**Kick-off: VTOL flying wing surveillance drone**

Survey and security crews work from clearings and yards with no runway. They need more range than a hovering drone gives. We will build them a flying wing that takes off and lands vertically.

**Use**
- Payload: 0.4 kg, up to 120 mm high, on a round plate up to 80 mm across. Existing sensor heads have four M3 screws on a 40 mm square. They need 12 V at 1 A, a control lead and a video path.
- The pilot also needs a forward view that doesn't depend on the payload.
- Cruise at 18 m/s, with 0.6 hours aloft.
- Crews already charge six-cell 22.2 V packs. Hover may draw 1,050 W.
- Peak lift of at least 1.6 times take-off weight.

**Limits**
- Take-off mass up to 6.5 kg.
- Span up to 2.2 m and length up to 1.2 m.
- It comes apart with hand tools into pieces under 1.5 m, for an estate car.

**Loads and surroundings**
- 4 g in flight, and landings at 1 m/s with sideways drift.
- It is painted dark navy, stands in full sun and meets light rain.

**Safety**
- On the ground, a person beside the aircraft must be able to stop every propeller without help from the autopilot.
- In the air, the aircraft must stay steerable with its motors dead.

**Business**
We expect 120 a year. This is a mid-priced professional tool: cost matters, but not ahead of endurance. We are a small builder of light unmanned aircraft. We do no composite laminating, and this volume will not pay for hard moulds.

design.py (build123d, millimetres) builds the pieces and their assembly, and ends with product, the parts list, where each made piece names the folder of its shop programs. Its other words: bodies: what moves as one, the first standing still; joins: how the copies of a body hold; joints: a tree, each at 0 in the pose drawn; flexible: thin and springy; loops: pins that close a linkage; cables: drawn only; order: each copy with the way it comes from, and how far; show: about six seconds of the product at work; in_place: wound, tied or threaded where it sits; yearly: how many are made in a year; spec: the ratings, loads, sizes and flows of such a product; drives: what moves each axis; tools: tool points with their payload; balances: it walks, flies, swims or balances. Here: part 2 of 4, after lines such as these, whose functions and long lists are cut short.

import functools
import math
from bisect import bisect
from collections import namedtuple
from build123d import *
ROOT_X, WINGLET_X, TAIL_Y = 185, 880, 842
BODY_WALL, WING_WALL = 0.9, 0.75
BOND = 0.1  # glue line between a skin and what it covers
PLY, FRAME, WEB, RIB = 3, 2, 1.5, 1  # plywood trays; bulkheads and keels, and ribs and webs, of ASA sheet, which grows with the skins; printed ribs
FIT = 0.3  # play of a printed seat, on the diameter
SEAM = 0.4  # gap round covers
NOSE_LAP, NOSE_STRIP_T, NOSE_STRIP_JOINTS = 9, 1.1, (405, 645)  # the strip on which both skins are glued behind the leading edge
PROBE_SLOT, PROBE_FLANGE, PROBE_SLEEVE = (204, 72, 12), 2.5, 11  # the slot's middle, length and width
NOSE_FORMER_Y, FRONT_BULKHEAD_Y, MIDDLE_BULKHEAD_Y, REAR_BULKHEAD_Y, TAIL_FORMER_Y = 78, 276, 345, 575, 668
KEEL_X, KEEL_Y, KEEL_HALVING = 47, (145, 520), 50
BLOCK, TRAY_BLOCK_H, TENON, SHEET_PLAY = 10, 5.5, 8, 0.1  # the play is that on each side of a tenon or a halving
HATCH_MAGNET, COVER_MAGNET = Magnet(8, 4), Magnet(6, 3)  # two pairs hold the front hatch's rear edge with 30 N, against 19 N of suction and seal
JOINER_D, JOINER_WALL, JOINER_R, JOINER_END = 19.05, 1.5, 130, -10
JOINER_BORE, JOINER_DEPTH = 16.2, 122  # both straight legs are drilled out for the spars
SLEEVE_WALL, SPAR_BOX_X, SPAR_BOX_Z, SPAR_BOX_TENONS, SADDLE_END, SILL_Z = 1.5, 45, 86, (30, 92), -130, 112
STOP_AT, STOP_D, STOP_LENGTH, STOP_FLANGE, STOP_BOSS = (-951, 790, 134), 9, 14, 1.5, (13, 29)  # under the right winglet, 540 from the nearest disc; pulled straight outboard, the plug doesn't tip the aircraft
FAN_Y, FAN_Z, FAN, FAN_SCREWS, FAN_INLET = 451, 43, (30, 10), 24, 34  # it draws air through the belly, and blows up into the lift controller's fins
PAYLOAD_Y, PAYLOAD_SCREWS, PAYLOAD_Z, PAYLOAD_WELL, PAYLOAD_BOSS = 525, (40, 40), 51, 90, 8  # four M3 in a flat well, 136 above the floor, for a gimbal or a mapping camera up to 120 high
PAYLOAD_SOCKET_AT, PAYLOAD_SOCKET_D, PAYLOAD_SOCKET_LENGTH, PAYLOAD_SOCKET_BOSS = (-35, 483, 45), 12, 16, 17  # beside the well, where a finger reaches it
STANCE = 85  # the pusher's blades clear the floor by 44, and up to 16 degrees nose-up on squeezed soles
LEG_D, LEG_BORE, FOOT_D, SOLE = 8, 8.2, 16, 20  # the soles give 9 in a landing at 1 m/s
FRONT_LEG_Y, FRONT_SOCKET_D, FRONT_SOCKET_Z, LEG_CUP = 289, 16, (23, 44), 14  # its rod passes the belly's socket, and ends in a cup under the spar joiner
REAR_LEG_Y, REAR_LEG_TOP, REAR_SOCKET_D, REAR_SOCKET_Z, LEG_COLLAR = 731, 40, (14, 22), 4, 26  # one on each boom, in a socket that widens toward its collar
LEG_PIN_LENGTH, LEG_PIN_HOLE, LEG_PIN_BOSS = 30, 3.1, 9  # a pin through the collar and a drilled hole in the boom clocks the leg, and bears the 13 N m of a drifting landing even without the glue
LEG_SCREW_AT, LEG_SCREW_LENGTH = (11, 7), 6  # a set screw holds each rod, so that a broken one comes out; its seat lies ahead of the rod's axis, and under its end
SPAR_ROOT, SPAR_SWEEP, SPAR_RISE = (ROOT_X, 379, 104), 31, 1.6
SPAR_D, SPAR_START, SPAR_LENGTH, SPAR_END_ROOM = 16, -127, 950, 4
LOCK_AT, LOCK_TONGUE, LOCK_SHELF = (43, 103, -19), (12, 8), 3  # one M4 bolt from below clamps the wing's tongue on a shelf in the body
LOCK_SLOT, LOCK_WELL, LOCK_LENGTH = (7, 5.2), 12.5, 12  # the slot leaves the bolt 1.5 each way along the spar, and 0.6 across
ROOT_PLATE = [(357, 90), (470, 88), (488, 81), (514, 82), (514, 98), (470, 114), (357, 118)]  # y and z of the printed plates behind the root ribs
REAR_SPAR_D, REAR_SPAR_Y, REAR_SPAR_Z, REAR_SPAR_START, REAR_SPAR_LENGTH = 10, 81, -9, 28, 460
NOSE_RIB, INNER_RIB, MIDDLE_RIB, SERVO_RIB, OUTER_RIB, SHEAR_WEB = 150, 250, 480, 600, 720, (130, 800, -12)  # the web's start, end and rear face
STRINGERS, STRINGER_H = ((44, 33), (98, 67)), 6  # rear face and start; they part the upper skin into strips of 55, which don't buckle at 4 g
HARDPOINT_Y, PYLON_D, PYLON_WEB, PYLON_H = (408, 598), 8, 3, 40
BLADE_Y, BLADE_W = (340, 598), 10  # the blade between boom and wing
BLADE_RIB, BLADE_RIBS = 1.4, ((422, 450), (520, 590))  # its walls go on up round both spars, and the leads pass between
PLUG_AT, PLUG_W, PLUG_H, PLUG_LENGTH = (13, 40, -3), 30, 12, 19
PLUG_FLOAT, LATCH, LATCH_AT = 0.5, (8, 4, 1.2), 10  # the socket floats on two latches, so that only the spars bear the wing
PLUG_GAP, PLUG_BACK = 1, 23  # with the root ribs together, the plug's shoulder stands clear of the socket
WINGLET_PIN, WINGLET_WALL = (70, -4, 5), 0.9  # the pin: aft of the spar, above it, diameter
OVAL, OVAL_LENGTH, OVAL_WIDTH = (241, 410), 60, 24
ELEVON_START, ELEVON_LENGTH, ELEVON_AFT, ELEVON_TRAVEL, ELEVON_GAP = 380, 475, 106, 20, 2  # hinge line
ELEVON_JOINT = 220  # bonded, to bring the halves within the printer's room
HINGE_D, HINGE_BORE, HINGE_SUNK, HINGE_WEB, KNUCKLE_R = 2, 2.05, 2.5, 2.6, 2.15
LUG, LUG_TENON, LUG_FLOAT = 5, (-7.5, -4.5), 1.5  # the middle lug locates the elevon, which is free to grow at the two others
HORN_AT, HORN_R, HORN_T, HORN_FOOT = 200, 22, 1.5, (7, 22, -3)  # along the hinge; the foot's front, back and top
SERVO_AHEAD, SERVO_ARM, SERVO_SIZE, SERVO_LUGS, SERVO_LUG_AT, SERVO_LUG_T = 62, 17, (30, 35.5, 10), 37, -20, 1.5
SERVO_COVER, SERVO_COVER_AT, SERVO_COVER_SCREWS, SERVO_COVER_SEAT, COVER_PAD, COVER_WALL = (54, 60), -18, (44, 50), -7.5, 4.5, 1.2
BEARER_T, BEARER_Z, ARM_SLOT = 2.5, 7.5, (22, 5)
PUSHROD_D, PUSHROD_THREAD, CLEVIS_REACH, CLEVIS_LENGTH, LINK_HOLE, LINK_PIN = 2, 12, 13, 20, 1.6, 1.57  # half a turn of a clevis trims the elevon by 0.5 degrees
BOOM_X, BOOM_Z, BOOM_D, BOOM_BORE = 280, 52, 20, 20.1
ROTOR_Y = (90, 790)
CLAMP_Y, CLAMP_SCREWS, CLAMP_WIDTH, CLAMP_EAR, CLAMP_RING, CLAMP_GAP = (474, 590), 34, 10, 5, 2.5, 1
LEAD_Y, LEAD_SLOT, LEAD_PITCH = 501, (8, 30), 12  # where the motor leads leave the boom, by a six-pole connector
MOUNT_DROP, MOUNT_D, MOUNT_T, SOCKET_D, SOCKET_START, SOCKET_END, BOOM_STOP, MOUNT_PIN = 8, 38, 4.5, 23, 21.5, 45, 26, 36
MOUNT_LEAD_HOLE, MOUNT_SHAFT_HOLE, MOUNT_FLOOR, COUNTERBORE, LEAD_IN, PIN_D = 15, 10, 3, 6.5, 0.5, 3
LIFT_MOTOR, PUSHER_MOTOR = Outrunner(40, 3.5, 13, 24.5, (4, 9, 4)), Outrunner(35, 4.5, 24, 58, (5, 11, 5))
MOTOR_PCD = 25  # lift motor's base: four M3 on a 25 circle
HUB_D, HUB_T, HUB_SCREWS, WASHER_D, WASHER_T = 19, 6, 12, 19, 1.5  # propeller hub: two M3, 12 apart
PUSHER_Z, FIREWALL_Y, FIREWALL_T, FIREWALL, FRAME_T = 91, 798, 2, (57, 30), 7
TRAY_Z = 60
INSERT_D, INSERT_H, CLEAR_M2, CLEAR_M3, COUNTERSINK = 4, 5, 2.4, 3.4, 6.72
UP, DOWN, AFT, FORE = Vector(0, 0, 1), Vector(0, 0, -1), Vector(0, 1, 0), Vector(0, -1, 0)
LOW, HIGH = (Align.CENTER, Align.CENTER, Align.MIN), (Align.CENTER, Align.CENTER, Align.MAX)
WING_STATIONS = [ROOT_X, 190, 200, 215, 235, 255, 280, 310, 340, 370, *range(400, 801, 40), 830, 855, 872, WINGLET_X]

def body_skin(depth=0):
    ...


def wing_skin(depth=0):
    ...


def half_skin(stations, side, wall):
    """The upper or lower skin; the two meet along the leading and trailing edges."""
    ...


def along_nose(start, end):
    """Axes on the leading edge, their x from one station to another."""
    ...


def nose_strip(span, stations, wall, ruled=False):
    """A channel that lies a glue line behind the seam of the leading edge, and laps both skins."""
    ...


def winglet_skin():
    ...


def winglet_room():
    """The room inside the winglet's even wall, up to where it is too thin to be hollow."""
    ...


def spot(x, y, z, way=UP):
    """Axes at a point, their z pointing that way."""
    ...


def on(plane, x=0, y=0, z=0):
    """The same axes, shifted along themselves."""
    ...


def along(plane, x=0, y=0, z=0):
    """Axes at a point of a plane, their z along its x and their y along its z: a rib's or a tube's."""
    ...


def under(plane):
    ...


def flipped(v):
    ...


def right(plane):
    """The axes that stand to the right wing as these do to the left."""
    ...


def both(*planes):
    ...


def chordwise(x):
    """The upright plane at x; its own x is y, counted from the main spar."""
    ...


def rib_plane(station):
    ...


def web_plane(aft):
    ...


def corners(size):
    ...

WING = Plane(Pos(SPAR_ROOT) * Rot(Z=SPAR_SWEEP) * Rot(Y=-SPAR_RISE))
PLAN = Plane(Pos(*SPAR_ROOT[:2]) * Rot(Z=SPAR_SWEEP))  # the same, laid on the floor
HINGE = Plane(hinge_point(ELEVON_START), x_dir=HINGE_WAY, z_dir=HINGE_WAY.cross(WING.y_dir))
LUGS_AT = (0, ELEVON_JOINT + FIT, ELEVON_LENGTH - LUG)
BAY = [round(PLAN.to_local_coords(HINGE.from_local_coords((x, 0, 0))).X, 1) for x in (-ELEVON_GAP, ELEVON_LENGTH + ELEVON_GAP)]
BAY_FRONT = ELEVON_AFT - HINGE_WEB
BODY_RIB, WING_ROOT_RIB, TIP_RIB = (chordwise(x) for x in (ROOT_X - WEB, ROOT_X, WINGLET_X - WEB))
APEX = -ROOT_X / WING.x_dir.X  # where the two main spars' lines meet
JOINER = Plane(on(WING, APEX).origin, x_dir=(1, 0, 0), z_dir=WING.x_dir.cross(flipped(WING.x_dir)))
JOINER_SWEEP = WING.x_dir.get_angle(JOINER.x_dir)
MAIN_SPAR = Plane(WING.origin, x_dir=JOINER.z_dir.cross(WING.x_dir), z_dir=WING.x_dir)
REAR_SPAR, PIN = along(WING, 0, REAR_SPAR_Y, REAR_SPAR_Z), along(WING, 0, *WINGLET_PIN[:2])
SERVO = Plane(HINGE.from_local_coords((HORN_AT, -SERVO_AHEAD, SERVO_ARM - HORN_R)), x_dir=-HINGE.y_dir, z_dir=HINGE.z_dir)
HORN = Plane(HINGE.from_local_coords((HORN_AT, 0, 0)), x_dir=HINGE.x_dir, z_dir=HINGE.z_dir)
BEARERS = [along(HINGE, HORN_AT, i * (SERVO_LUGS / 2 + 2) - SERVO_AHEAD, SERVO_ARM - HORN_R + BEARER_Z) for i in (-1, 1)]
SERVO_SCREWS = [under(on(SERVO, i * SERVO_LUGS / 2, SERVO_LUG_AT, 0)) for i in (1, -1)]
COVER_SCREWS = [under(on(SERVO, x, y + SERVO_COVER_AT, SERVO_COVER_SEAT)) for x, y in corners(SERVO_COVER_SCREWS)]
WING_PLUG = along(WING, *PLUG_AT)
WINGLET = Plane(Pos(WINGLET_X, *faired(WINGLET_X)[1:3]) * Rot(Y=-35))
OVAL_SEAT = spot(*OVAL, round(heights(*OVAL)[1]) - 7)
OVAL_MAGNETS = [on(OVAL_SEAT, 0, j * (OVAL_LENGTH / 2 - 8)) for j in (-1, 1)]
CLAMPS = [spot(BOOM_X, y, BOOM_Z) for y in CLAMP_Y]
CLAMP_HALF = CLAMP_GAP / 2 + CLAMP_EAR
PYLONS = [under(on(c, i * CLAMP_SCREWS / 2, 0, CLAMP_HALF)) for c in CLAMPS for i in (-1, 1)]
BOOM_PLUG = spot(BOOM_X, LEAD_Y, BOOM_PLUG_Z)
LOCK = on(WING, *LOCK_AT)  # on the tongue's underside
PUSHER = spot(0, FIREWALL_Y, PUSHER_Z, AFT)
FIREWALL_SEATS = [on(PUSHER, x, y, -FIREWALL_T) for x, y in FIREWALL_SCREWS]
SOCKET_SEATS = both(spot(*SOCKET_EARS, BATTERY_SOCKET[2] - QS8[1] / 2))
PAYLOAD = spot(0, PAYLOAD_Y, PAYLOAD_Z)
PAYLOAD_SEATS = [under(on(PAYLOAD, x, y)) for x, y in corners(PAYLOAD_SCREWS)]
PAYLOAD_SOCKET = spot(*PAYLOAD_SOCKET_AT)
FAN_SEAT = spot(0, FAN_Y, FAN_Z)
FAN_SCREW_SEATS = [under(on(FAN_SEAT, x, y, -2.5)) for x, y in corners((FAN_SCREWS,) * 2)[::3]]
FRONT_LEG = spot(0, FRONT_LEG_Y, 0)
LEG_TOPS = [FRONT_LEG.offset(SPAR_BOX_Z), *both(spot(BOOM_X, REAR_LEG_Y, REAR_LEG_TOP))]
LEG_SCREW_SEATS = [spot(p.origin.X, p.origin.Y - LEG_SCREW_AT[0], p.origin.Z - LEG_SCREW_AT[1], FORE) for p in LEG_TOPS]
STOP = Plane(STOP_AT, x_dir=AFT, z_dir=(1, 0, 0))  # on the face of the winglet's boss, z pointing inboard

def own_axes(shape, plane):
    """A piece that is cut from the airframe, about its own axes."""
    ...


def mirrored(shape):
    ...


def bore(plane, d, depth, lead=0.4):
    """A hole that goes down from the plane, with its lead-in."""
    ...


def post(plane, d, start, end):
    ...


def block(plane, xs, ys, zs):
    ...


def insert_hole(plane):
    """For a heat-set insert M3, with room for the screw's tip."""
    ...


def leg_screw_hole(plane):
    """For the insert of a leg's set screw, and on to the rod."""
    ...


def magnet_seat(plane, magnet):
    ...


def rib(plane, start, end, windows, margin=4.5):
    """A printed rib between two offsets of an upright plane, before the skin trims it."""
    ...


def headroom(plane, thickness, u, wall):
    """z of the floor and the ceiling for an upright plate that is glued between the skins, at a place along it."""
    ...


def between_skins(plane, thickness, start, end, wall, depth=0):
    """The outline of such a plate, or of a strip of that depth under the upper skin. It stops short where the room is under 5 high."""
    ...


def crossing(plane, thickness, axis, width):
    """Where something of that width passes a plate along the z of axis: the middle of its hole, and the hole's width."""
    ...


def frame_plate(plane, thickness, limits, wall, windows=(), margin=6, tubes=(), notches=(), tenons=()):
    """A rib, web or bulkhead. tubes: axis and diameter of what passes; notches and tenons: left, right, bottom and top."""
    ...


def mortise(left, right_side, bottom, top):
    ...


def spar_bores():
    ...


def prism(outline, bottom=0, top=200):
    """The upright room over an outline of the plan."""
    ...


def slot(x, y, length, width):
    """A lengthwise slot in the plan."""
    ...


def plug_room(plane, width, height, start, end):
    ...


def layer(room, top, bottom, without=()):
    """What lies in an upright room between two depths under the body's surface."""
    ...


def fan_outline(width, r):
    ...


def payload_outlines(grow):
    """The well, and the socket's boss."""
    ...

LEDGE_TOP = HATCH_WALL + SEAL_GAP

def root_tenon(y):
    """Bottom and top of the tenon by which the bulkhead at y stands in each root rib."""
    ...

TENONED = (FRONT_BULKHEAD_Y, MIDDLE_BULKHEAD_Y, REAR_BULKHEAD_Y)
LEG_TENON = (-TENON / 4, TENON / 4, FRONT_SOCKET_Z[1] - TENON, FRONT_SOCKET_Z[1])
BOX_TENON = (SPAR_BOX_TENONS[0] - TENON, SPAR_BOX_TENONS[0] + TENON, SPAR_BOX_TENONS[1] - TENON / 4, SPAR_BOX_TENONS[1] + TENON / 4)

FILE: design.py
def root_rib(plane, wall, windows, play=0, mortises=()):
    """play: the room that it leaves round the spars, the plug and the tongue."""
    passages = []
    for axis, width, height in ((WING_PLUG, PLUG_W, PLUG_H), (along(LOCK, z=LOCK_TONGUE[1] / 2), *LOCK_TONGUE)):
        (y, z), across_it = crossing(plane, WEB, axis, width + 2 * play)
        passages.append((y - across_it / 2, y + across_it / 2, z - height / 2 - FIT - play, z + height / 2 + FIT + play))
    return frame_plate(plane, WEB, (-170, 290), wall, windows, 6, [(MAIN_SPAR, SPAR_D + 2 * play), (REAR_SPAR, REAR_SPAR_D + 2 * play)], [*passages, *mortises])


def make_body_root_rib():
    mortises = [mortise(y - BODY_RIB.origin.Y, y + FRAME - BODY_RIB.origin.Y, *root_tenon(y)) for y in TENONED]
    return root_rib(BODY_RIB, BODY_WALL, [(-140, -108), (-92, -40), (142, 188)], PLUG_FLOAT, mortises)


def along_joiner(end, d, bore_d=0):
    """A round section along the joiner's line, up to that station of each spar; in the joiner's own axes."""
    way = Vector(1, 0).rotate(Axis.Z, JOINER_SWEEP)
    tip = way * (end - APEX)
    with BuildPart() as tube:
        with BuildLine():
            FilletPolyline(tip, (0, 0), flipped(tip), radius=JOINER_R)
        with BuildSketch(Plane(tip, z_dir=way)):
            Circle(d / 2)
            if bore_d:
                Circle(bore_d / 2, mode=Mode.SUBTRACT)
        sweep()
    return tube.part


JOINER_MOUTHS = [Plane(JOINER.location.inverse() * p.location) for p in both(MAIN_SPAR.offset(JOINER_END))]


def make_spar_joiner():
    """One bent tube from root to root, into which both main spars slide. It alone bears the wings' bending; anodised, against the carbon."""
    with BuildPart() as joiner:
        add(along_joiner(JOINER_END, JOINER_D, JOINER_D - 2 * JOINER_WALL))
        with Locations(*JOINER_MOUTHS):
            CounterSinkHole(JOINER_BORE / 2, JOINER_BORE / 2 + LEAD_IN, JOINER_DEPTH, 90)
    return joiner.part


def make_spar_box():
    """The joiner's saddle, tenoned into the front bulkhead. It carries the cup of the front leg, and the battery's socket."""
    front, (left, right_side, bottom, top), cup = FRONT_BULKHEAD_Y + FRAME, BOX_TENON, LEG_TOPS[0]
    with BuildPart() as box:
        add(JOINER.location * along_joiner(SADDLE_END, JOINER_D + FIT + 2 * SLEEVE_WALL))
        add(block(Plane.XY, (-SPAR_BOX_X, SPAR_BOX_X), (front, front + 14), (SPAR_BOX_Z, SILL_Z)))
        add([post(cup, FRONT_SOCKET_D, -LEG_CUP, 6), block(cup, (-4.5, 4.5), (-LEG_SCREW_AT[0], 0), (-LEG_CUP, 0))])
        add([block(JOINER, (-200, 200), (0, 200), (0, 50)), block(Plane.XY, (-200, 200), (0, front), (0, 200))], mode=Mode.SUBTRACT)
        for seat, (x0, x1) in zip(SOCKET_SEATS, ((left, right_side), (-right_side, -left))):
            add([block(Plane.XY, (x0, x1), (FRONT_BULKHEAD_Y + 0.2, front), (bottom, top)), post(seat, INSERT_D + 4, SPAR_BOX_Z - seat.origin.Z, 0)])
            add(block(spot(seat.origin.X, seat.origin.Y, SPAR_BOX_Z), (-3, 3), (-16, 0), (0, 10)))
        add(JOINER.location * along_joiner(JOINER_END, JOINER_D + FIT), mode=Mode.SUBTRACT)
        add([insert_hole(p) for p in SOCKET_SEATS] + [bore(under(cup.offset(-LEG_CUP)), LEG_BORE, LEG_CUP, 0.8), *leg_screw_hole(LEG_SCREW_SEATS[0])], mode=Mode.SUBTRACT)
    return box.part


def root_plate(x, thickness):
    with BuildPart() as plate:
        with BuildSketch(Plane.YZ.offset(x)):
            Polygon(*ROOT_PLATE, align=None)
        extrude(amount=thickness)
    return plate.part


@functools.cache
def make_left_root_flange():
    """It ties the joiner's end, the wing's socket, the rear spar's sleeve and the lock's shelf to the root rib. The sleeve is oval, so that it bears only up and down."""
    end, (width, length, _), (tongue_w, tongue_h) = ROOT_X - WEB, LATCH, LOCK_TONGUE
    pocket, sleeve = (PLUG_W + 2 * PLUG_FLOAT, PLUG_H + 2 * PLUG_FLOAT), REAR_SPAR_D + FIT

    def oval(d, start):
        with BuildPart() as room:
            with BuildSketch(REAR_SPAR.offset(start)):
                SlotCenterToCenter(2 * PLUG_FLOAT, d)
            extrude(amount=40)
        return room.part

    with BuildPart() as well:
        add(post(LOCK, LOCK_WELL + 3, -20, 0))
        add(body_skin(BODY_WALL + BOND), mode=Mode.INTERSECT)
    with BuildPart() as flange:
        add([post(MAIN_SPAR, JOINER_D + FIT + 2 * SLEEVE_WALL, JOINER_END - 14, 10), oval(sleeve + 2 * SLEEVE_WALL, REAR_SPAR_START - SPAR_END_ROOM - SLEEVE_WALL)])
        add(plug_room(WING_PLUG, pocket[0] + 2.4, pocket[1] + 2.4, -PLUG_LENGTH - 1.2, 24))
        add([root_plate(end - 1.6, 1.6), well.part, block(LOCK, (0, 30), (-tongue_w / 2 - 1, tongue_w / 2 + 1), (-LOCK_SHELF, 0))])
        add(block(Plane.XY, (end, end + 40), (0, TAIL_Y), (0, 200)), mode=Mode.SUBTRACT)
        add([post(MAIN_SPAR, SPAR_D + 2 * PLUG_FLOAT, SPAR_START, 20), oval(sleeve, REAR_SPAR_START - SPAR_END_ROOM), bore(under(MAIN_SPAR.offset(JOINER_END - 14)), JOINER_D + FIT, 14)], mode=Mode.SUBTRACT)
        add([plug_room(WING_PLUG, *pocket, -PLUG_LENGTH, 30), plug_room(WING_PLUG, PLUG_W - 3, PLUG_H - 3, -PLUG_LENGTH - 2, 0)], mode=Mode.SUBTRACT)
        add(block(WING_PLUG, (-width / 2 - 2 * PLUG_FLOAT, width / 2 + 2 * PLUG_FLOAT), (-PLUG_H, PLUG_H), (-LATCH_AT - length - 0.5, 0.1 - LATCH_AT)), mode=Mode.SUBTRACT)
        add([block(LOCK, (0, 30), (-tongue_w / 2 - 1, tongue_w / 2 + 1), (0, tongue_h + 1)), post(LOCK, LOCK_WELL, -25, -LOCK_SHELF)], mode=Mode.SUBTRACT)
        with BuildSketch(LOCK):
            SlotOverall(*LOCK_SLOT)
        extrude(amount=-LOCK_SHELF, mode=Mode.SUBTRACT)
    return own_axes(flange.part, WING)


def make_right_root_flange():
    return mirrored(make_left_root_flange())


SINK_NOTCH = (27, 10)


def make_payload_mount():
    """A ribbed pan that is glued into the belly from keel to keel. The payload's plate lies on its flat floor, and its plug goes into the socket beside it."""
    (well, boss), top = payload_outlines(0), PAYLOAD_Z + INSERT_H + 1.5
    with BuildPart() as flange:
        add([prism(outline, 30, TRAY_Z) for outline in payload_outlines(3.5)])
        add(block(PAYLOAD, (BOND - KEEL_X, KEEL_X - BOND), (-60, 60), (-30, 30)), mode=Mode.INTERSECT)
        add(post(PAYLOAD, PAYLOAD_WELL - COVER_WALL, -30, 30), mode=Mode.SUBTRACT)
    with BuildPart() as pocket:
        with BuildSketch(PAYLOAD.offset(RIB)):
            Circle(PAYLOAD_WELL / 2 - COVER_WALL)
            with GridLocations(PAYLOAD_SCREWS[0], 1, 2, 1):
                Rectangle(RIB, PAYLOAD_WELL, mode=Mode.SUBTRACT)
            with GridLocations(1, PAYLOAD_SCREWS[1], 1, 2):
                Rectangle(PAYLOAD_WELL, RIB, mode=Mode.SUBTRACT)
            with GridLocations(*PAYLOAD_SCREWS, 2, 2):
                Circle(PAYLOAD_BOSS / 2, mode=Mode.SUBTRACT)
        extrude(amount=10)
    with BuildPart() as mount:
        add(prism(well, 35, top))
        add([pocket.part, post(PAYLOAD, PAYLOAD_WELL - 2 * COVER_WALL, -20, 0)], mode=Mode.SUBTRACT)
        add(layer(post(PAYLOAD, PAYLOAD_WELL + 6, -20, -1), None, 0), mode=Mode.SUBTRACT)
        add(layer(flange.part, BODY_WALL + BOND, LEDGE_TOP))
        add(prism(boss, PAYLOAD_SOCKET_AT[2], PAYLOAD_SOCKET_AT[2] + 9))
        add(bore(under(PAYLOAD_SOCKET), PAYLOAD_SOCKET_D + 0.2, 12), mode=Mode.SUBTRACT)
        add([bore(p, INSERT_D, 8, 0.3) for p in PAYLOAD_SEATS], mode=Mode.SUBTRACT)
        with Locations(on(PAYLOAD, 0, -PAYLOAD_WELL / 2, RIB)):  # the rim is notched round the lift controller's heat sink
            Box(*SINK_NOTCH, top - PAYLOAD_Z, align=LOW, mode=Mode.SUBTRACT)
    return own_axes(mount.part, PAYLOAD)


def make_fan_inlet():
    """A grille that lies flush in the belly, with the fan's seat over it."""
    with BuildPart() as grille:
        with BuildSketch(FAN_SEAT):
            Circle(FAN[0] / 2 - 1)
            with GridLocations(5.6, 1, 4, 1):
                Rectangle(RIB, FAN[0], mode=Mode.SUBTRACT)
            with Locations(*corners((FAN_SCREWS,) * 2)[::3]):
                Circle(4.2, mode=Mode.SUBTRACT)
        extrude(amount=-10)
    with BuildPart() as inlet:
        add([layer(prism(fan_outline(FAN_INLET, 4), 30, FAN_Z + 2), 0, None), layer(prism(fan_outline(FAN_INLET + 7, 7.5), 30, TRAY_Z), BODY_WALL + BOND, LEDGE_TOP)])
        add([grille.part, prism(fan_outline(FAN[0] + FIT, 2), FAN_Z, TRAY_Z)], mode=Mode.SUBTRACT)
        add([hole for p in FAN_SCREW_SEATS for hole in (post(p, 6.2, 0, 8), post(p, 3.2, -5, 0))], mode=Mode.SUBTRACT)
    return own_axes(inlet.part, FAN_SEAT)


def make_tray_block():
    """Its tenon sits in a notch of a keel or of the nose former."""
    with BuildPart() as nut:
        Box(BLOCK, BLOCK, TRAY_BLOCK_H, align=HIGH)
        chamfer(nut.edges().filter_by(Axis.Z), 0.8)
        add(block(Plane.XY, (-TENON / 4, TENON / 4), (-BLOCK / 2 - FRAME, -BLOCK / 2), (-TRAY_BLOCK_H, 0)))
        add(bore(Plane.XY, INSERT_D, TRAY_BLOCK_H, 0.3), mode=Mode.SUBTRACT)
    return nut.part


def make_front_leg_socket():
    """The rod's bearing in the belly, tenoned into the front bulkhead. Its flange spreads the push of a drifting landing from keel to keel; the rod itself bears the bending."""
    front, (left, right_side, *tenon), (bottom, top) = FRONT_BULKHEAD_Y + FRAME - FRONT_LEG_Y, LEG_TENON, FRONT_SOCKET_Z
    with BuildPart() as webs:
        add([block(FRONT_LEG, (-32, 32), (-1, 1), (0, top - 6)), block(FRONT_LEG, (-3, 3), (front, 13), (0, top))])
        add(body_skin(BODY_WALL + 1), mode=Mode.INTERSECT)
    with BuildPart() as socket:
        add(layer(block(FRONT_LEG, (BOND - KEEL_X, KEEL_X - BOND), (front, 13), (0, TRAY_Z)), BODY_WALL + BOND, PROBE_FLANGE))
        add([post(FRONT_LEG, FRONT_SOCKET_D, bottom, top), webs.part, block(FRONT_LEG, (left, right_side), (front - FRAME + 0.2, front), tenon)])
        add(bore(under(FRONT_LEG.offset(bottom)), LEG_BORE, top - bottom), mode=Mode.SUBTRACT)
    return own_axes(socket.part, FRONT_LEG)


def make_firewall_frame():
    """Glued into the tail ahead of the firewall. The body's air passes through it to the pusher motor."""
    with BuildPart() as frame:
        add(body_skin(BODY_WALL + BOND))
        add(block(PUSHER, (-44, 44), (-40, 40), (-FIREWALL_T - FRAME_T, -FIREWALL_T)), mode=Mode.INTERSECT)
        with BuildSketch(PUSHER):
            RectangleRounded(33, 38, 11)
            with GridLocations(68, 1, 2, 1):
                Circle(5)
        extrude(amount=-20, mode=Mode.SUBTRACT)
        add([bore(p, INSERT_D, FRAME_T, 0.3) for p in FIREWALL_SEATS], mode=Mode.SUBTRACT)
    return own_axes(frame.part, PUSHER)


# ================================================================ wing
def servo_opening():
    with BuildPart() as opening:
        with BuildSketch(on(SERVO, 0, SERVO_COVER_AT, -20)):
            RectangleRounded(*SERVO_COVER, 5)
        extrude(amount=20)
    return opening.part


def oval_room(grow, bottom=0):
    return prism(slot(*OVAL, OVAL_LENGTH + 2 * grow, OVAL_WIDTH + 2 * grow), OVAL_SEAT.origin.Z + bottom)


def pylon_outline(grow):
    """Two posts and the web between them, at each clamp."""
    with BuildSketch() as outline, Locations(*((BOOM_X, y) for y in CLAMP_Y)):
        Rectangle(CLAMP_SCREWS, PYLON_WEB + 2 * grow)
        with GridLocations(CLAMP_SCREWS, 1, 2, 1):
            Circle(PYLON_D / 2 + grow)
    return outline.sketch


def blade_outline(grow):
    return slot(BOOM_X, sum(BLADE_Y) / 2, BLADE_Y[1] - BLADE_Y[0] + 2 * grow, BLADE_W + 2 * grow)


def duct_outline(grow):
    return slot(BOOM_X, LEAD_Y, LEAD_SLOT[1] + 2 * grow, LEAD_SLOT[0] + 2 * grow)


def wing_half(side, openings):
    with BuildPart() as skin:
        add(half_skin(WING_STATIONS, side, WING_WALL))
        add([block(PLAN, BAY, (BAY_FRONT, 250), (0, 200)), *openings], mode=Mode.SUBTRACT)
    return skin.part


@functools.cache
def make_left_upper_skin():
    return wing_half(1, [oval_room(SEAM)])


@functools.cache
def make_left_lower_skin():
    """Holes for the pylon and the servo."""
    middle = SERVO.from_local_coords((0, SERVO_COVER_AT, SERVO_COVER_SEAT - COVER_PAD))
    with BuildSketch() as hatchway, Locations(Location((middle.X, middle.Y), SPAR_SWEEP)):
        RectangleRounded(SERVO_COVER[1] + 2 * SEAM, SERVO_COVER[0] + 2 * SEAM, 5 + SEAM)
    return wing_half(-1, [prism(outline) for outline in (pylon_outline(SEAM / 2), blade_outline(SEAM / 2), hatchway.sketch)])


WING_STRIPS = {name: (start, end - BOND) for name, start, end in zip(("inner", "middle", "outer"), (ROOT_X + WEB + BOND, *NOSE_STRIP_JOINTS), (*NOSE_STRIP_JOINTS, WINGLET_X - WEB))}


@functools.cache
def wing_strip(name):
    return own_axes(nose_strip(WING_STRIPS[name], sorted([*WING_STATIONS, 843, 863]), WING_WALL, ruled=True), along_nose(*WING_STRIPS[name]))


def make_left_inner_strip():
    return wing_strip("inner")


def make_left_middle_strip():
    return wing_strip("middle")


def make_left_outer_strip():
    return wing_strip("outer")


def make_wing_root_rib():
    return root_rib(WING_ROOT_RIB, WING_WALL, [(-140, -84), (-76, -26), (142, 195)])


@functools.cache
def make_left_root_block():
    """The root flange's mate, behind the wing's root rib: it sets both spars, the plug on its shoulder and the lock's tongue at their distances, and a web ties them together."""
    face, (width, height), back = ROOT_X + WEB, LOCK_TONGUE, PLUG_GAP + PLUG_BACK
    with BuildPart() as tongue_bar:
        with BuildSketch(LOCK):
            with Locations((-width / 2 - 1, 0)):
                RectangleRounded(45, width, 4, align=(Align.MIN, Align.CENTER))
        extrude(amount=height)
        chamfer(tongue_bar.faces().sort_by(Axis.Z)[0].edges(), 1)
        add(block(Plane.XY, (face + RIB, face + 40), (0, TAIL_Y), (0, 200)), mode=Mode.SUBTRACT)
    with BuildPart() as web:
        add([block(WING, (0, 90), (0, REAR_SPAR_Y), (-6.5, -4.5)), block(WING, (0, 90), (REAR_SPAR_Y, LOCK_AT[1] + width / 2), (-14.5, -12.5))])
        add(block(Plane.XY, (face, face + 9), (0, TAIL_Y), (0, 200)), mode=Mode.INTERSECT)
    with BuildPart() as part:
        add([root_plate(face, SLEEVE_WALL), web.part, post(MAIN_SPAR, SPAR_D + 2.6, -10, 14), post(REAR_SPAR, REAR_SPAR_D + 2.6, 40, 64), plug_room(WING_PLUG, PLUG_W + 2.7, PLUG_H + 2.7, -5, back + 1.2)])
        add(block(Plane.XY, (face - 40, face), (0, TAIL_Y), (0, 200)), mode=Mode.SUBTRACT)
        add(tongue_bar.part)
        add([*spar_bores(), plug_room(WING_PLUG, PLUG_W + FIT, PLUG_H + FIT, -10, back), plug_room(WING_PLUG, PLUG_W - 3, PLUG_H - 3, 0, back + 10)], mode=Mode.SUBTRACT)
        add([bore(LOCK.offset(height), 5, 6, 0.3), post(LOCK, 4.5, 0, height)], mode=Mode.SUBTRACT)
    return own_axes(part.part, WING)


def stringer_foot(aft, station):
    """z of the floor of a stringer's notch in a rib at that station."""
    return min(headroom(web_plane(aft), WEB, station + way, WING_WALL)[1] for way in (-WEB, WEB)) - STRINGER_H


def stringer(aft, start, end):
    with BuildPart() as strip:
        with BuildSketch():
            add(between_skins(web_plane(aft), WEB, start, end, WING_WALL, STRINGER_H))
        extrude(amount=WEB)
    return strip.part


def make_front_stringer():
    return stringer(*STRINGERS[0], MIDDLE_RIB)


def make_rear_stringer():
    """It ends where the hinge web begins."""
    return stringer(*STRINGERS[1], BAY_RIB)


def wing_rib(station, end, windows, bearers=(), stringers=()):
    """Halved into the shear web, and cut back behind the nose strip. It slides on the spars, so that the shell, all of ASA, grows freely in the sun."""
    plane, aft, nose = rib_plane(station), SHEAR_WEB[2], station / 16 - 120
    tubes = [(MAIN_SPAR, SPAR_D)] + [(REAR_SPAR, REAR_SPAR_D)] * (end > REAR_SPAR_Y and station < REAR_SPAR_START + REAR_SPAR_LENGTH)
    notches = [mortise(aft - WEB, aft, crossing(plane, WEB, MAIN_SPAR, SPAR_D)[0][1] + SHEET_PLAY, 200)]
    notches += [mortise(at - WEB, at, stringer_foot(at, station), 200) for at, _ in stringers]
    for bearer in bearers:
        (at, z), width = crossing(plane, WEB, bearer, BEARER_T)
        notches.append((at - width / 2, at + width / 2, z - FIT / 2, 200))
    return frame_plate(plane, WEB, (nose, end), WING_WALL, [(nose + 7, aft - 9), *windows], 6, tubes, notches)


BETWEEN_SPARS = (SPAR_D / 2 + 7, REAR_SPAR_Y - REAR_SPAR_D / 2 - 6)

BESIDE_STRINGER = [(BETWEEN_SPARS[0], STRINGERS[0][0] - WEB - 3), (STRINGERS[0][0] + 3, BETWEEN_SPARS[1])]
BETWEEN_BEARERS = [ELEVON_AFT - SERVO_AHEAD + i * (SERVO_LUGS / 2 - 4) for i in (-1, 1)]
BAY_RIB = BAY[0] - WEB


def make_nose_rib():
    return wing_rib(NOSE_RIB, SPAR_D, [])


def make_inner_rib():
    return wing_rib(INNER_RIB, 200, [*BESIDE_STRINGER, (STRINGERS[1][0] + 5, 128)], stringers=STRINGERS)


def make_bay_rib():
    """It closes the inner end of the elevon's bay."""
    return wing_rib(BAY_RIB, 200, BESIDE_STRINGER, stringers=STRINGERS[:1])


def make_middle_rib():
    return wing_rib(MIDDLE_RIB, BAY_FRONT - WEB, [BETWEEN_BEARERS], BEARERS)


def make_servo_rib():
    return wing_rib(SERVO_RIB, BAY_FRONT - WEB, [BETWEEN_BEARERS], BEARERS)


def make_outer_rib():
    return wing_rib(OUTER_RIB, BAY_FRONT - WEB, [(BETWEEN_SPARS[0], BAY_FRONT - 12)])


def make_end_rib():
    """It closes the outer end of the elevon's bay."""
    return frame_plate(rib_plane(BAY[1]), WEB, (BAY_FRONT - 10, 200), WING_WALL)


TIP_WINDOWS = [(-80, -18), (18, 70)]


def make_tip_rib():
    return frame_plate(TIP_RIB, WEB, (-120, 200), WING_WALL, TIP_WINDOWS, 6, [(MAIN_SPAR, SPAR_D), (PIN, WINGLET_PIN[2])])


def make_shear_web():
    start, end, aft = SHEAR_WEB
    ribs = [NOSE_RIB, INNER_RIB, BAY_RIB, MIDDLE_RIB, SERVO_RIB, OUTER_RIB]
    halvings = [mortise(s, s + WEB, 0, crossing(rib_plane(s), WEB, MAIN_SPAR, SPAR_D)[0][1] - SHEET_PLAY) for s in ribs]
    windows = [w for a, b in zip(ribs, ribs[1:]) for w in ((a + 10, (a + b) / 2 - 3), ((a + b) / 2 + 5, b - 8))] + [(OUTER_RIB + 10, end - 10)]
    return frame_plate(web_plane(aft), WEB, (start, end), WING_WALL, windows, 6, notches=halvings)


def make_hinge_web():
    """It closes the wing ahead of the elevon, and is mortised for the hinge lugs."""
    plane, mortises = web_plane(BAY_FRONT), []
    for x in LUGS_AT:
        ends = [plane.to_local_coords(HINGE.from_local_coords((x + u, 0, z))) for u in (0, LUG) for z in LUG_TENON]
        mortises.append(mortise(min(p.X for p in ends), max(p.X for p in ends), min(p.Y for p in ends), max(p.Y for p in ends)))
    return frame_plate(plane, WEB, BAY, WING_WALL, notches=mortises)


def make_hinge_lug():
    """z along the hinge, x aft. The rod, which is glued into the elevon, turns in its reamed bore."""
    with BuildPart() as lug:
        with BuildSketch():
            Circle(KNUCKLE_R)
            Polygon((0, KNUCKLE_R), (-HINGE_WEB, KNUCKLE_R), (-HINGE_WEB, -11), (-0.8, -11), (1.5, -1.2), align=None)
            with Locations((-HINGE_WEB, LUG_TENON[0])):
                Rectangle(WEB, LUG_TENON[1] - LUG_TENON[0], align=(Align.MAX, Align.MIN))
            Circle(HINGE_BORE / 2, mode=Mode.SUBTRACT)
        extrude(amount=LUG)
    return lug.part


HARDPOINT = spot(BOOM_X, CLAMP_Y[0], BOOM_Z)


@functools.cache
def make_left_hardpoint():
    """The blade between boom and wing, with the clamps' pylons and the duct of the motor leads."""
    foot, seat, saddle = BOOM_Z + CLAMP_HALF, OVAL_SEAT.origin.Z, BOOM_D / 2 + 0.5
    top, collar = foot + PYLON_H - 7, BOOM_D / 2 + CLAMP_RING + 1
    outer_ribs, blade_ribs = (BOOM_X - CLAMP_SCREWS / 2, BOOM_X + CLAMP_SCREWS / 2), (BOOM_X - BLADE_W / 2, BOOM_X + BLADE_W / 2 - BLADE_RIB)

    def station_at(x, aft):
        return (x - PLAN.from_local_coords((0, aft, 0)).X) / PLAN.x_dir.X

    with BuildPart() as room:
        add(prism(blade_outline(-RIB), BOOM_Z + saddle + 1.2, top))
        add([block(c, (-9, 9), (-CLAMP_WIDTH / 2 - 1.6, CLAMP_WIDTH / 2 + 1.6), (0, collar + 1.2)) for c in CLAMPS], mode=Mode.SUBTRACT)
        add(block(BOOM_PLUG, (-9, 9), (-LEAD_SLOT[1] / 2 - RIB, LEAD_SLOT[1] / 2 + RIB), (-20, 40)), mode=Mode.SUBTRACT)
    with BuildPart() as blade:
        add(prism(blade_outline(0), BOOM_Z + saddle - 2, top))
        add([room.part, post(spot(BOOM_X, 0, BOOM_Z, AFT), 2 * saddle, BLADE_Y[0] - 1, BLADE_Y[1] + 1)], mode=Mode.SUBTRACT)
        add([block(c, (-9, 9), (-CLAMP_WIDTH / 2 - 0.4, CLAMP_WIDTH / 2 + 0.4), (0, collar)) for c in CLAMPS], mode=Mode.SUBTRACT)
    with BuildPart() as hardpoint:
        for x in outer_ribs:
            add(rib(chordwise(x), -0.8, 0.8, [((STRINGERS[0][0] + 4) / PLAN.x_dir.X, 84)], 5))
        for x in blade_ribs:
            add([block(Plane.XY, (x, x + BLADE_RIB), ys, (top - 1, 200)) for ys in BLADE_RIBS])
        for aft in (aft + (FIT + BLADE_RIB) / 2 for aft, _ in STRINGERS):  # behind each stringer a web ties the ribs together
            start, end = (station_at(x, aft) for x in outer_ribs)
            add(block(on(PLAN, 0, aft), (start, end), (-BLADE_RIB / 2, BLADE_RIB / 2), (stringer_foot(aft, start) - 2.5, 200)))
        add(block(Plane.XY, (0, 400), HARDPOINT_Y, (0, 200)), mode=Mode.INTERSECT)
        add(block(PLAN, (0, 300), (-60, -SPAR_D - 2), (0, 200)), mode=Mode.SUBTRACT)
        add(wing_skin(WING_WALL + BOND), mode=Mode.INTERSECT)
        for aft, station in ((aft, station_at(x, aft)) for aft, _ in STRINGERS for x in outer_ribs + blade_ribs):
            add(block(on(PLAN, station, aft), (-4, 4), (-WEB - FIT / 2, FIT / 2), (stringer_foot(aft, station) - FIT, 200)), mode=Mode.SUBTRACT)
        add([post(MAIN_SPAR, SPAR_D + 2.6, 52, 138), post(REAR_SPAR, REAR_SPAR_D + 2.6, 134, 186), blade.part])
        add([post(p, PYLON_D, -PYLON_H, 0) for p in PYLONS] + [prism(pylon_outline(0), BOOM_Z + collar, foot + PYLON_H - 1)])
        add(prism(slot(*OVAL, OVAL_LENGTH - 6, COVER_MAGNET.d + 3), seat - COVER_MAGNET.h - 1.5, seat))
        add(post(spot(*OVAL, seat), COVER_MAGNET.d + 2, -9, -1))
        add([*spar_bores(), prism(duct_outline(0), 0, top + 1)] + [insert_hole(p) for p in PYLONS] + [magnet_seat(p, COVER_MAGNET) for p in OVAL_MAGNETS], mode=Mode.SUBTRACT)
    return own_axes(hardpoint.part, HARDPOINT)


@functools.cache
def make_left_servo_frame():
    """Two bearers, tied at their long ends and notched into the middle rib and the servo rib, with posts for the servo and its cover."""
    plane, (width, length), station = on(SERVO, 0, SERVO_COVER_AT), SERVO_COVER_SCREWS, PLAN.to_local_coords(SERVO.origin).X
    with BuildPart() as frame:
        add([post(p, 5.5, -35, 0) for p in SERVO_SCREWS + COVER_SCREWS])
        add([block(bearer, (-BEARER_T / 2, BEARER_T / 2), (0, 25), (MIDDLE_RIB - station - 2, SERVO_RIB - station + WEB + 2)) for bearer in BEARERS])
        add(block(BEARERS[0].offset(MIDDLE_RIB - station + WEB + 1.5), (0, SERVO_LUGS + 4), (0, 25), (0, BEARER_T)))
        for i in (-1, 1):
            add(block(on(plane, i * (SERVO_LUGS / 2 + 2)), (-BEARER_T / 2, BEARER_T / 2), (-length / 2, SERVO_RIB - station - SERVO_COVER_AT - 1.5), (1, BEARER_Z + 1)))
            add(block(on(plane, 0, i * length / 2), (-width / 2, width / 2), (-1, 1), (SERVO_SIZE[2] / 2 + 0.5, 35)))
        add(wing_skin(WING_WALL + BOND), mode=Mode.INTERSECT)
        add([bore(p, 1.8, 7, 0.2) for p in SERVO_SCREWS + COVER_SCREWS], mode=Mode.SUBTRACT)
    return own_axes(frame.part, SERVO)


@functools.cache
def make_left_winglet():
    """Printed, and glued to the tip rib on a pin."""
    with BuildPart() as room:
        add(winglet_room())
        add([rib(chordwise(WINGLET_X), -1, RIB, TIP_WINDOWS), post(MAIN_SPAR, SPAR_D + 2.3, 800, SPAR_START + SPAR_LENGTH + SPAR_END_ROOM + 1.2)], mode=Mode.SUBTRACT)
    with BuildPart() as winglet:
        add(winglet_skin())
        add(room.part, mode=Mode.SUBTRACT)
        add(spar_bores()[0], mode=Mode.SUBTRACT)
        with BuildSketch(PIN.offset(842)):
            Circle(WINGLET_PIN[2] / 2)
        extrude(amount=14)
    return own_axes(winglet.part, WINGLET)


def elevon_room(inset, start, end):
    """The elevon's nose: a knuckle on the hinge line, and a face that leans back under it."""
    r, lean = KNUCKLE_R - inset, math.radians(ELEVON_TRAVEL + 3)
    foot = Vector(-r * math.cos(lean), -r * math.sin(lean))
    with BuildPart() as room:
        with BuildSketch(along(HINGE, start)):
            Circle(r)
            Polygon(foot, foot + Vector(math.sin(lean), -math.cos(lean)) * 35, (120, -33), (120, 15), (inset, 15), (inset, 0), align=None)
        extrude(amount=end - start)
    return room.part


def elevon_half(start, end, lugs, solid):
    """Hollow, with a notch for each hinge lug. lugs: its place, and the play beside it."""
    with BuildPart() as room:
        add(elevon_room(RIB, start + 2.5, end - 2.5))
        add(wing_skin(WING_WALL + BOND), mode=Mode.INTERSECT)
        add([block(HINGE, ((start + end) / 2, (start + end) / 2 + RIB), (-5, 120), (-40, 20)), solid], mode=Mode.SUBTRACT)
        add([block(on(HINGE, x), (-play - 2, LUG + play + 2), (-5, 7), (-30, 10)) for x, play in lugs], mode=Mode.SUBTRACT)
    with BuildPart() as flap:
        add(elevon_room(0, start, end))
        add(wing_skin(), mode=Mode.INTERSECT)
        add(room.part, mode=Mode.SUBTRACT)
        add(post(along(HINGE), HINGE_D + FIT, start - 1, end + 1), mode=Mode.SUBTRACT)
        add([block(on(HINGE, x), (-play - (x < start + 1), LUG + play), (-5, 3.2), (-30, 10)) for x, play in lugs], mode=Mode.SUBTRACT)
        add([post(along(HINGE, x, 13, -5), 5.5, -3.5, 3.5) for x in (start, (start + end) / 2, end)], mode=Mode.SUBTRACT)  # the powder's way out
    return flap.part


ELEVON_SPIGOT = along(HINGE, ELEVON_JOINT, 26, -6.5)


@functools.cache
def make_left_inner_elevon():
    with BuildPart() as flap:
        front, back, top = HORN_FOOT
        add(elevon_half(0, ELEVON_JOINT, [(LUGS_AT[0], LUG_FLOAT)], block(HORN, (-2, 2), (front - 2, back + 2), (-30, 10))))
        add(block(HORN, (-HORN_T / 2 - 0.15, HORN_T / 2 + 0.15), (front - 0.15, back + 0.15), (-30, top)), mode=Mode.SUBTRACT)
        add(post(ELEVON_SPIGOT, 4, -1, 8))
    return own_axes(flap.part, HINGE)


@functools.cache
def make_left_outer_elevon():
    with BuildPart() as flap:
        add(elevon_half(ELEVON_JOINT, ELEVON_LENGTH, [(LUGS_AT[1], FIT), (LUGS_AT[2], LUG_FLOAT)], post(ELEVON_SPIGOT, 6.5, 0, 10)))
        add(bore(under(ELEVON_SPIGOT), 4 + FIT, 11, 0.3), mode=Mode.SUBTRACT)
    return own_axes(flap.part, HINGE)


@functools.cache
def make_left_oval_cover():
    with BuildPart() as room:
        add(oval_room(1, -1))
        add(wing_skin(COVER_WALL), mode=Mode.INTERSECT)
        add([post(p, COVER_MAGNET.d + 2.6, -2, 20) for p in OVAL_MAGNETS] + [block(OVAL_SEAT, (-1, 1), (8 - OVAL_LENGTH / 2, OVAL_LENGTH / 2 - 8), (1, 20))], mode=Mode.SUBTRACT)
    with BuildPart() as cover:
        add(oval_room(0))
        add(wing_skin(), mode=Mode.INTERSECT)
        add([room.part] + [magnet_seat(under(p), COVER_MAGNET) for p in OVAL_MAGNETS], mode=Mode.SUBTRACT)
    return own_axes(cover.part, OVAL_SEAT)


@functools.cache
def make_left_servo_cover():
    """Flush in the lower skin, with a slot for the servo's arm, which is open aft so that the cover comes off over the pushrod."""
    with BuildPart() as cover:
        add(servo_opening())
        add(wing_skin(), mode=Mode.INTERSECT)
        add(wing_skin(COVER_WALL), mode=Mode.SUBTRACT)
        add([post(p, 6, 0, COVER_PAD) for p in COVER_SCREWS])
        add([post(p, 2.5, -1, 10) for p in COVER_SCREWS], mode=Mode.SUBTRACT)
        with BuildSketch(on(SERVO, ARM_SLOT[0] / 2, 0, -20)):
            SlotOverall(SERVO_COVER[0], ARM_SLOT[1], align=(Align.MAX, Align.CENTER))
        extrude(amount=20, mode=Mode.SUBTRACT)
    return own_axes(cover.part, SERVO)


def make_right_upper_skin():
    return mirrored(make_left_upper_skin())


def make_right_lower_skin():
    return mirrored(make_left_lower_skin())


def make_right_inner_strip():
    return mirrored(make_left_inner_strip())


def make_right_middle_strip():
    return mirrored(make_left_middle_strip())


def make_right_outer_strip():
    return mirrored(make_left_outer_strip())


def make_right_root_block():
    return mirrored(make_left_root_block())


def make_right_hardpoint():
    return mirrored(make_left_hardpoint())


def make_right_servo_frame():
    return mirrored(make_left_servo_frame())


def make_right_winglet():
    """It has a boss for the stop plug's socket, with a hole behind it for the lead."""
    seat, (d, length) = Plane(right(WINGLET).location.inverse() * STOP.location), STOP_BOSS
    with BuildPart() as winglet:
        add(mirrored(make_left_winglet()))
        add(post(seat, d, 0, length))
        add([bore(under(seat), STOP_D + 0.2, STOP_LENGTH + 1), post(seat, 5, 0, length + 1)], mode=Mode.SUBTRACT)
    return winglet.part


def make_right_inner_elevon():
    return mirrored(make_left_inner_elevon())


def make_right_outer_elevon():
    return mirrored(make_left_outer_elevon())


def make_right_oval_cover():
    return mirrored(make_left_oval_cover())


def make_right_servo_cover():
    return mirrored(make_left_servo_cover())


# ================================================================ elevon drive
def make_horn():
    """x along the hinge, which is the origin."""
    front, back, top = HORN_FOOT
    with BuildPart() as horn:
        with BuildSketch(Plane.YZ.offset(-HORN_T / 2)):
            with BuildLine():
                Polyline((2, -HORN_R - 3), (back, -14.5), (back, top), (front, top), (front, -14.5), (-2, -HORN_R + 3))
                ThreePointArc((-2, -HORN_R + 3), (-3, -HORN_R - 2), (2, -HORN_R - 3))
            make_face()
            with Locations((0, -HORN_R)):
                Circle(LINK_HOLE / 2, mode=Mode.SUBTRACT)
        extrude(amount=HORN_T)
    return horn.part


PUSHROD_LENGTH = SERVO_AHEAD - 2 * CLEVIS_REACH


def make_pushrod():
    """A straight wire along x, threaded M2 at both ends."""
    with BuildPart() as rod:
        Cylinder(PUSHROD_D / 2, PUSHROD_LENGTH, rotation=(0, 90, 0))
    return rod.part


def make_clevis():
    """Two spring leaves on a threaded barrel, along x; its pin lies along y."""
    gap = HORN_T + FIT
    with BuildPart() as clevis:
        with BuildSketch(Plane.XZ), Locations((CLEVIS_REACH / 2, 0)):
            SlotCenterToCenter(CLEVIS_REACH, 4)
        extrude(amount=gap / 2 + 0.5, both=True)
        add(block(Plane.XY, (-3, CLEVIS_REACH - 1), (-gap / 2, gap / 2), (-3, 3)), mode=Mode.SUBTRACT)
        add([post(Plane.YZ, 3.6, CLEVIS_REACH - 1, CLEVIS_LENGTH), post(Plane.XZ, LINK_PIN, -gap / 2, gap / 2)])
        add(post(Plane.YZ, PUSHROD_D, CLEVIS_REACH - 1, CLEVIS_LENGTH), mode=Mode.SUBTRACT)
    return clevis.part


def make_servo():
    """y along its shaft, 0 at the arm."""
    width, length, height = SERVO_SIZE
    with BuildPart() as case:
        with Locations((0, -3 - length / 2, 0)):
            Box(width, length, height)
        fillet(case.edges().filter_by(Axis.Y), 1.2)
        with BuildSketch(on(Plane.XY, 0, SERVO_LUG_AT)):
            SlotCenterToCenter(SERVO_LUGS, 6)
            with GridLocations(SERVO_LUGS, 1, 2, 1):
                Circle(1.2, mode=Mode.SUBTRACT)
        extrude(amount=-SERVO_LUG_T)
        add(post(spot(0, -3, 0, FORE), 5.1, 0, 6), mode=Mode.SUBTRACT)
    return case.part


def make_servo_arm():
    with BuildPart() as arm:
        with BuildSketch(spot(0, HORN_T / 2, 0, FORE)):
            Circle(3.8)
            Polygon((-3, 0), (-2.2, -SERVO_ARM), (2.2, -SERVO_ARM), (3, 0), align=None)
            with Locations((0, -SERVO_ARM)):
                Circle(2.4)
                Circle(LINK_HOLE / 2, mode=Mode.SUBTRACT)
        extrude(amount=HORN_T)
        add(post(spot(0, 0, 0, FORE), 5, 0, 8.9))
    return arm.part


# ================================================================ spars and booms
def ring(d, bore_d, length):
    with BuildPart() as piece:
        with BuildSketch():
            Circle(d / 2)
            Circle(bore_d / 2, mode=Mode.SUBTRACT)
        extrude(amount=length)
    return piece.part


def carbon(d, length, wall=1):
    """Carbon tube, or rod if it has no wall, chamfered at both ends."""
    with BuildPart() as tube:
        Cylinder(d / 2, length, align=LOW)
        chamfer(tube.edges().filter_by(GeomType.CIRCLE), 0.3)
        if wall:
            Cylinder(d / 2 - wall, length, align=LOW, mode=Mode.SUBTRACT)
    return tube.part


def make_main_spar():
    return carbon(SPAR_D, SPAR_LENGTH)


def make_rear_spar():
    return carbon(REAR_SPAR_D, REAR_SPAR_LENGTH)


def make_hinge_rod():
    return carbon(HINGE_D, ELEVON_LENGTH, 0)


FRONT_LEG_LENGTH, LEG_LENGTH = (STANCE + top - SOLE for top in (SPAR_BOX_Z, REAR_LEG_TOP))


def make_front_leg():
    return carbon(LEG_D, FRONT_LEG_LENGTH, 0)


def make_leg():
    return carbon(LEG_D, LEG_LENGTH, 0)


BOOM_START, BOOM_LENGTH = ROTOR_Y[0] + BOOM_STOP, ROTOR_Y[1] - ROTOR_Y[0] - 2 * BOOM_STOP


def make_boom():
    """z runs aft, and y points down."""
    with BuildPart() as boom:
        add(carbon(BOOM_D, BOOM_LENGTH))
        with BuildSketch(spot(0, 0, LEAD_Y - BOOM_START, FORE)):
            SlotOverall(*LEAD_SLOT[::-1], rotation=90)
        extrude(amount=BOOM_D, mode=Mode.SUBTRACT)
        add([post(spot(0, 0, z, AFT), PIN_D, 0, BOOM_D) for z in (MOUNT_PIN - BOOM_STOP, BOOM_LENGTH - MOUNT_PIN + BOOM_STOP)], mode=Mode.SUBTRACT)
        add(post(along(Plane.XY, z=REAR_LEG_Y - BOOM_START), LEG_PIN_HOLE, -BOOM_D, BOOM_D), mode=Mode.SUBTRACT)
    return boom.part


CLAMP_LENGTH, CLAMP_FILLET = CLAMP_SCREWS + 10, 3.2


def clamp_outline():
    with BuildSketch() as outline:
        Circle(BOOM_D / 2 + CLAMP_RING)
        Rectangle(CLAMP_LENGTH, 2 * CLAMP_HALF)
        fillet([v for v in outline.vertices() if abs(abs(v.Y) - CLAMP_HALF) < 0.01 and abs(v.X) < CLAMP_SCREWS / 2], CLAMP_FILLET)
    return outline.sketch


def make_boom_clamp():
    """A collar with two ears, z along the boom. The screw through the slit ear draws it shut."""
    with BuildPart() as clamp:
        with BuildSketch():
            add(clamp_outline())
            with Locations((CLAMP_LENGTH / 2, 0)):
                Rectangle(CLAMP_LENGTH, CLAMP_GAP, mode=Mode.SUBTRACT)
        extrude(amount=CLAMP_WIDTH / 2, both=True)
        add([bore(spot(0, 0, i * CLAMP_WIDTH / 2, UP * i), BOOM_BORE, CLAMP_WIDTH, LEAD_IN) for i in (-1, 1)], mode=Mode.SUBTRACT)
        add([post(spot(i * CLAMP_SCREWS / 2, 0, 0, AFT), CLEAR_M3, -10, 10) for i in (-1, 1)], mode=Mode.SUBTRACT)
    return clamp.part


def make_rear_leg_socket():
    """A collar that is bonded with epoxy and pinned on the boom, whose axis is y. The rod reaches up to it."""
    mouth, top, (narrow, wide) = REAR_SOCKET_Z - BOOM_Z, REAR_LEG_TOP - BOOM_Z, REAR_SOCKET_D
    seat = spot(0, -LEG_SCREW_AT[0], top - LEG_SCREW_AT[1], FORE)
    with BuildPart() as socket:
        with BuildSketch(Plane.XZ):
            Polygon((0, mouth), (narrow / 2, mouth), (wide / 2, top), (wide / 2, 0), (0, 0), align=None)
        revolve(axis=Axis.Z)
        add([post(Plane.XZ, BOOM_D + 4.5, -LEG_COLLAR / 2, LEG_COLLAR / 2), post(seat, INSERT_D + 5, -5, 0)])
        add(post(Plane.YZ, LEG_PIN_BOSS, -LEG_PIN_LENGTH / 2, LEG_PIN_LENGTH / 2))
        add([bore(spot(0, i * LEG_COLLAR / 2, 0, AFT * i), BOOM_D + FIT, LEG_COLLAR) for i in (-1, 1)], mode=Mode.SUBTRACT)
        add([bore(spot(0, 0, mouth, DOWN), LEG_BORE, top - mouth), *leg_screw_hole(seat)], mode=Mode.SUBTRACT)
        add([bore(side.offset(LEG_PIN_LENGTH / 2), PIN_D + FIT, LEG_PIN_LENGTH / 2) for side in (Plane.YZ, under(Plane.YZ))], mode=Mode.SUBTRACT)
    return socket.part


def make_foot():
    with BuildPart() as foot:
        Cylinder(FOOT_D / 2, SOLE + 10, align=LOW)
        fillet(foot.edges().filter_by(GeomType.CIRCLE), 3)
        add(bore(spot(0, 0, SOLE + 10), LEG_D - 0.3, 10), mode=Mode.SUBTRACT)
    return foot.part


MOTOR_SCREWS = [(MOTOR_PCD / 2 * math.cos(a), MOTOR_PCD / 2 * math.sin(a)) for a in map(math.radians, (45, 135, 225, 315))]
MOUNT_NECK, MOUNT_FILLET, MOUNT_ROOT_FILLET = SOCKET_D, 4, 1


def mount_outline():
    """The dish and its neck, seen from above."""
    with BuildSketch() as outline:
        Circle(MOUNT_D / 2)
        Rectangle(MOUNT_NECK, SOCKET_START, align=(Align.CENTER, Align.MIN))
        fillet([v for v in outline.vertices() if 0 < v.Y < SOCKET_START - 1], MOUNT_FILLET)
    return outline.sketch


def make_motor_mount():
    """The motor sits on z = 0; the boom comes from +y."""
    axis = spot(0, 0, MOUNT_DROP, AFT)
    with BuildPart() as mount:
        with BuildSketch():
            add(mount_outline())
        extrude(amount=-MOUNT_T)
        add(post(axis, SOCKET_D, SOCKET_START, SOCKET_END))
        # the socket's end wall is square below, so that the whole neck runs into it
        add(block(Plane.XY, (-MOUNT_NECK / 2, MOUNT_NECK / 2), (SOCKET_START, BOOM_STOP), (-MOUNT_T, MOUNT_DROP)))
        fillet(mount.edges().filter_by(Axis.X).sort_by_distance((0, SOCKET_START, 0))[0], MOUNT_ROOT_FILLET)
        add(bore(axis.offset(SOCKET_END), BOOM_BORE, SOCKET_END - BOOM_STOP, LEAD_IN), mode=Mode.SUBTRACT)
        add(post(axis, MOUNT_LEAD_HOLE, SOCKET_START - MOUNT_ROOT_FILLET, BOOM_STOP), mode=Mode.SUBTRACT)
        add(post(spot(0, MOUNT_PIN, MOUNT_DROP), PIN_D, -SOCKET_D, 0), mode=Mode.SUBTRACT)
        with Locations(spot(0, 0, -MOUNT_T, DOWN)):
            Hole(MOUNT_SHAFT_HOLE / 2)
            with Locations(*MOTOR_SCREWS):
                CounterBoreHole(CLEAR_M3 / 2, COUNTERBORE / 2, MOUNT_T - MOUNT_FLOOR)
    return mount.part


# ================================================================ motors and propellers
def stator_top(m):
    return m.base + 2 + m.stack


def stator(m, screws):
    """Base, bearing tube and twelve-tooth lamination stack."""
    shaft, outside, width = m.bearing
    with BuildPart() as part:
        Cylinder(m.d / 2 - 1, m.base, align=LOW)
        chamfer(part.edges().sort_by(Axis.Z)[-1], 1)
        Cylinder(outside / 2 + 1.5, stator_top(m), align=LOW)
        with BuildSketch(Plane.XY.offset(m.base + 2)):
            Circle(m.d / 2 - 3)
            Circle(m.d / 2 - 4, mode=Mode.SUBTRACT)
            with PolarLocations(m.d / 2 - 3.5, 12, 15):
                Rectangle(3, 1.6, mode=Mode.SUBTRACT)
            with PolarLocations(m.d / 4 - 1.8, 12):
                Rectangle(m.d / 2 - 3.6, 2)
            Circle(outside / 2 + 3.2)
        extrude(amount=m.stack)
        add([post(Plane.XY, outside, 0, 1 + width), post(Plane.XY, outside, stator_top(m) - width, stator_top(m)), post(Plane.XY, shaft + 3, 0, stator_top(m))], mode=Mode.SUBTRACT)
        add([post(spot(x, y, 0), 3, 0, m.base) for x, y in screws], mode=Mode.SUBTRACT)
    return part.part


def windings(m):
    inner, outer = m.bearing[1] / 2 + 3.6, m.d / 2 - 4.4
    with BuildPart() as coil:
        with BuildSketch(Plane((inner, 0, m.base + 2 + m.stack / 2), x_dir=AFT, z_dir=(1, 0, 0))):
            RectangleRounded(4, m.stack + 3, 1.5)
            Rectangle(2, m.stack, mode=Mode.SUBTRACT)
        extrude(amount=outer - inner)
    with BuildPart() as part:
        with PolarLocations(0, 12):
            add(coil.part)
        with Locations((0, 0, m.base + 0.7)):  # the links between the coils
            add(ring(2 * inner + 2, 2 * inner - 1, 0.9))
    return part.part


def magnet_ring(m):
    with BuildPart() as part:
        with BuildSketch(Plane.XY.offset(m.base + 1.2)):
            Circle(m.d / 2)
            Circle(m.d / 2 - 1.1, mode=Mode.SUBTRACT)
            with PolarLocations(m.d / 2 - 1.8, 14):
                Rectangle(1.8, m.d / 7.5)
        extrude(amount=m.stack + 2.7)
    return part.part


def bell(m, hub):
    """The spoked end of the rotor, its hub, shaft and retainer."""
    shaft, rim = m.bearing[0], stator_top(m) + 1.9
    with BuildPart() as part:
        with BuildSketch(Plane.XZ):
            Polygon((0, -1.5), (shaft / 2, -1.5), (shaft / 2, 0.3), (shaft / 2 + 1.4, 0.3), (shaft / 2 + 1.4, 0.9), (shaft / 2, 0.9), (shaft / 2, stator_top(m) + 0.1),
                    (shaft / 2 + 0.8, stator_top(m) + 0.1), (shaft / 2 + 0.8, rim - 0.4), (m.bearing[1] / 2 + 3.2, rim - 0.4), (m.bearing[1] / 2 + 3.2, rim), (m.d / 2, rim), (m.d / 2, rim + 0.6), (m.d / 2 - 1.4, rim + 1.8),
                    (hub / 2, rim + 2.6), (hub / 2, m.seat), (0, m.seat), align=None)
        revolve(axis=Axis.Z)
        with BuildSketch(Plane.XY.offset(rim)) as vents:
            Circle(m.d / 2 - 2.8)
            Circle(hub / 2 + 1, mode=Mode.SUBTRACT)
            with PolarLocations(m.d / 4, 6, 30):
                Rectangle(m.d / 2, 3, mode=Mode.SUBTRACT)
            fillet(vents.vertices(), 1.2)
        extrude(amount=4, mode=Mode.SUBTRACT)
    return part.part


def make_lift_stator():
    with BuildPart() as part:
        add(stator(LIFT_MOTOR, MOTOR_SCREWS))
        add(block(Plane.XY, (-3.5, 3.5), (15, 20.5), (0, LIFT_MOTOR.base + 0.8)))  # where the leads leave
    return part.part


def make_lift_windings():
    return windings(LIFT_MOTOR)


def make_lift_magnet_ring():
    return magnet_ring(LIFT_MOTOR)


def make_lift_bell():
    with BuildPart() as part:
        add(bell(LIFT_MOTOR, HUB_D - 1))
        add(post(spot(0, 0, LIFT_MOTOR.seat), LIFT_MOTOR.bearing[0], 0, 4))
        add([post(spot(i * HUB_SCREWS / 2, 0, LIFT_MOTOR.seat), 3, -5, 0) for i in (-1, 1)], mode=Mode.SUBTRACT)
    return part.part


def motor_bearing(m):
    shaft, outside, width = m.bearing
    return ring(outside, shaft + 0.04, width)


def make_lift_bearing():
    return motor_bearing(LIFT_MOTOR)
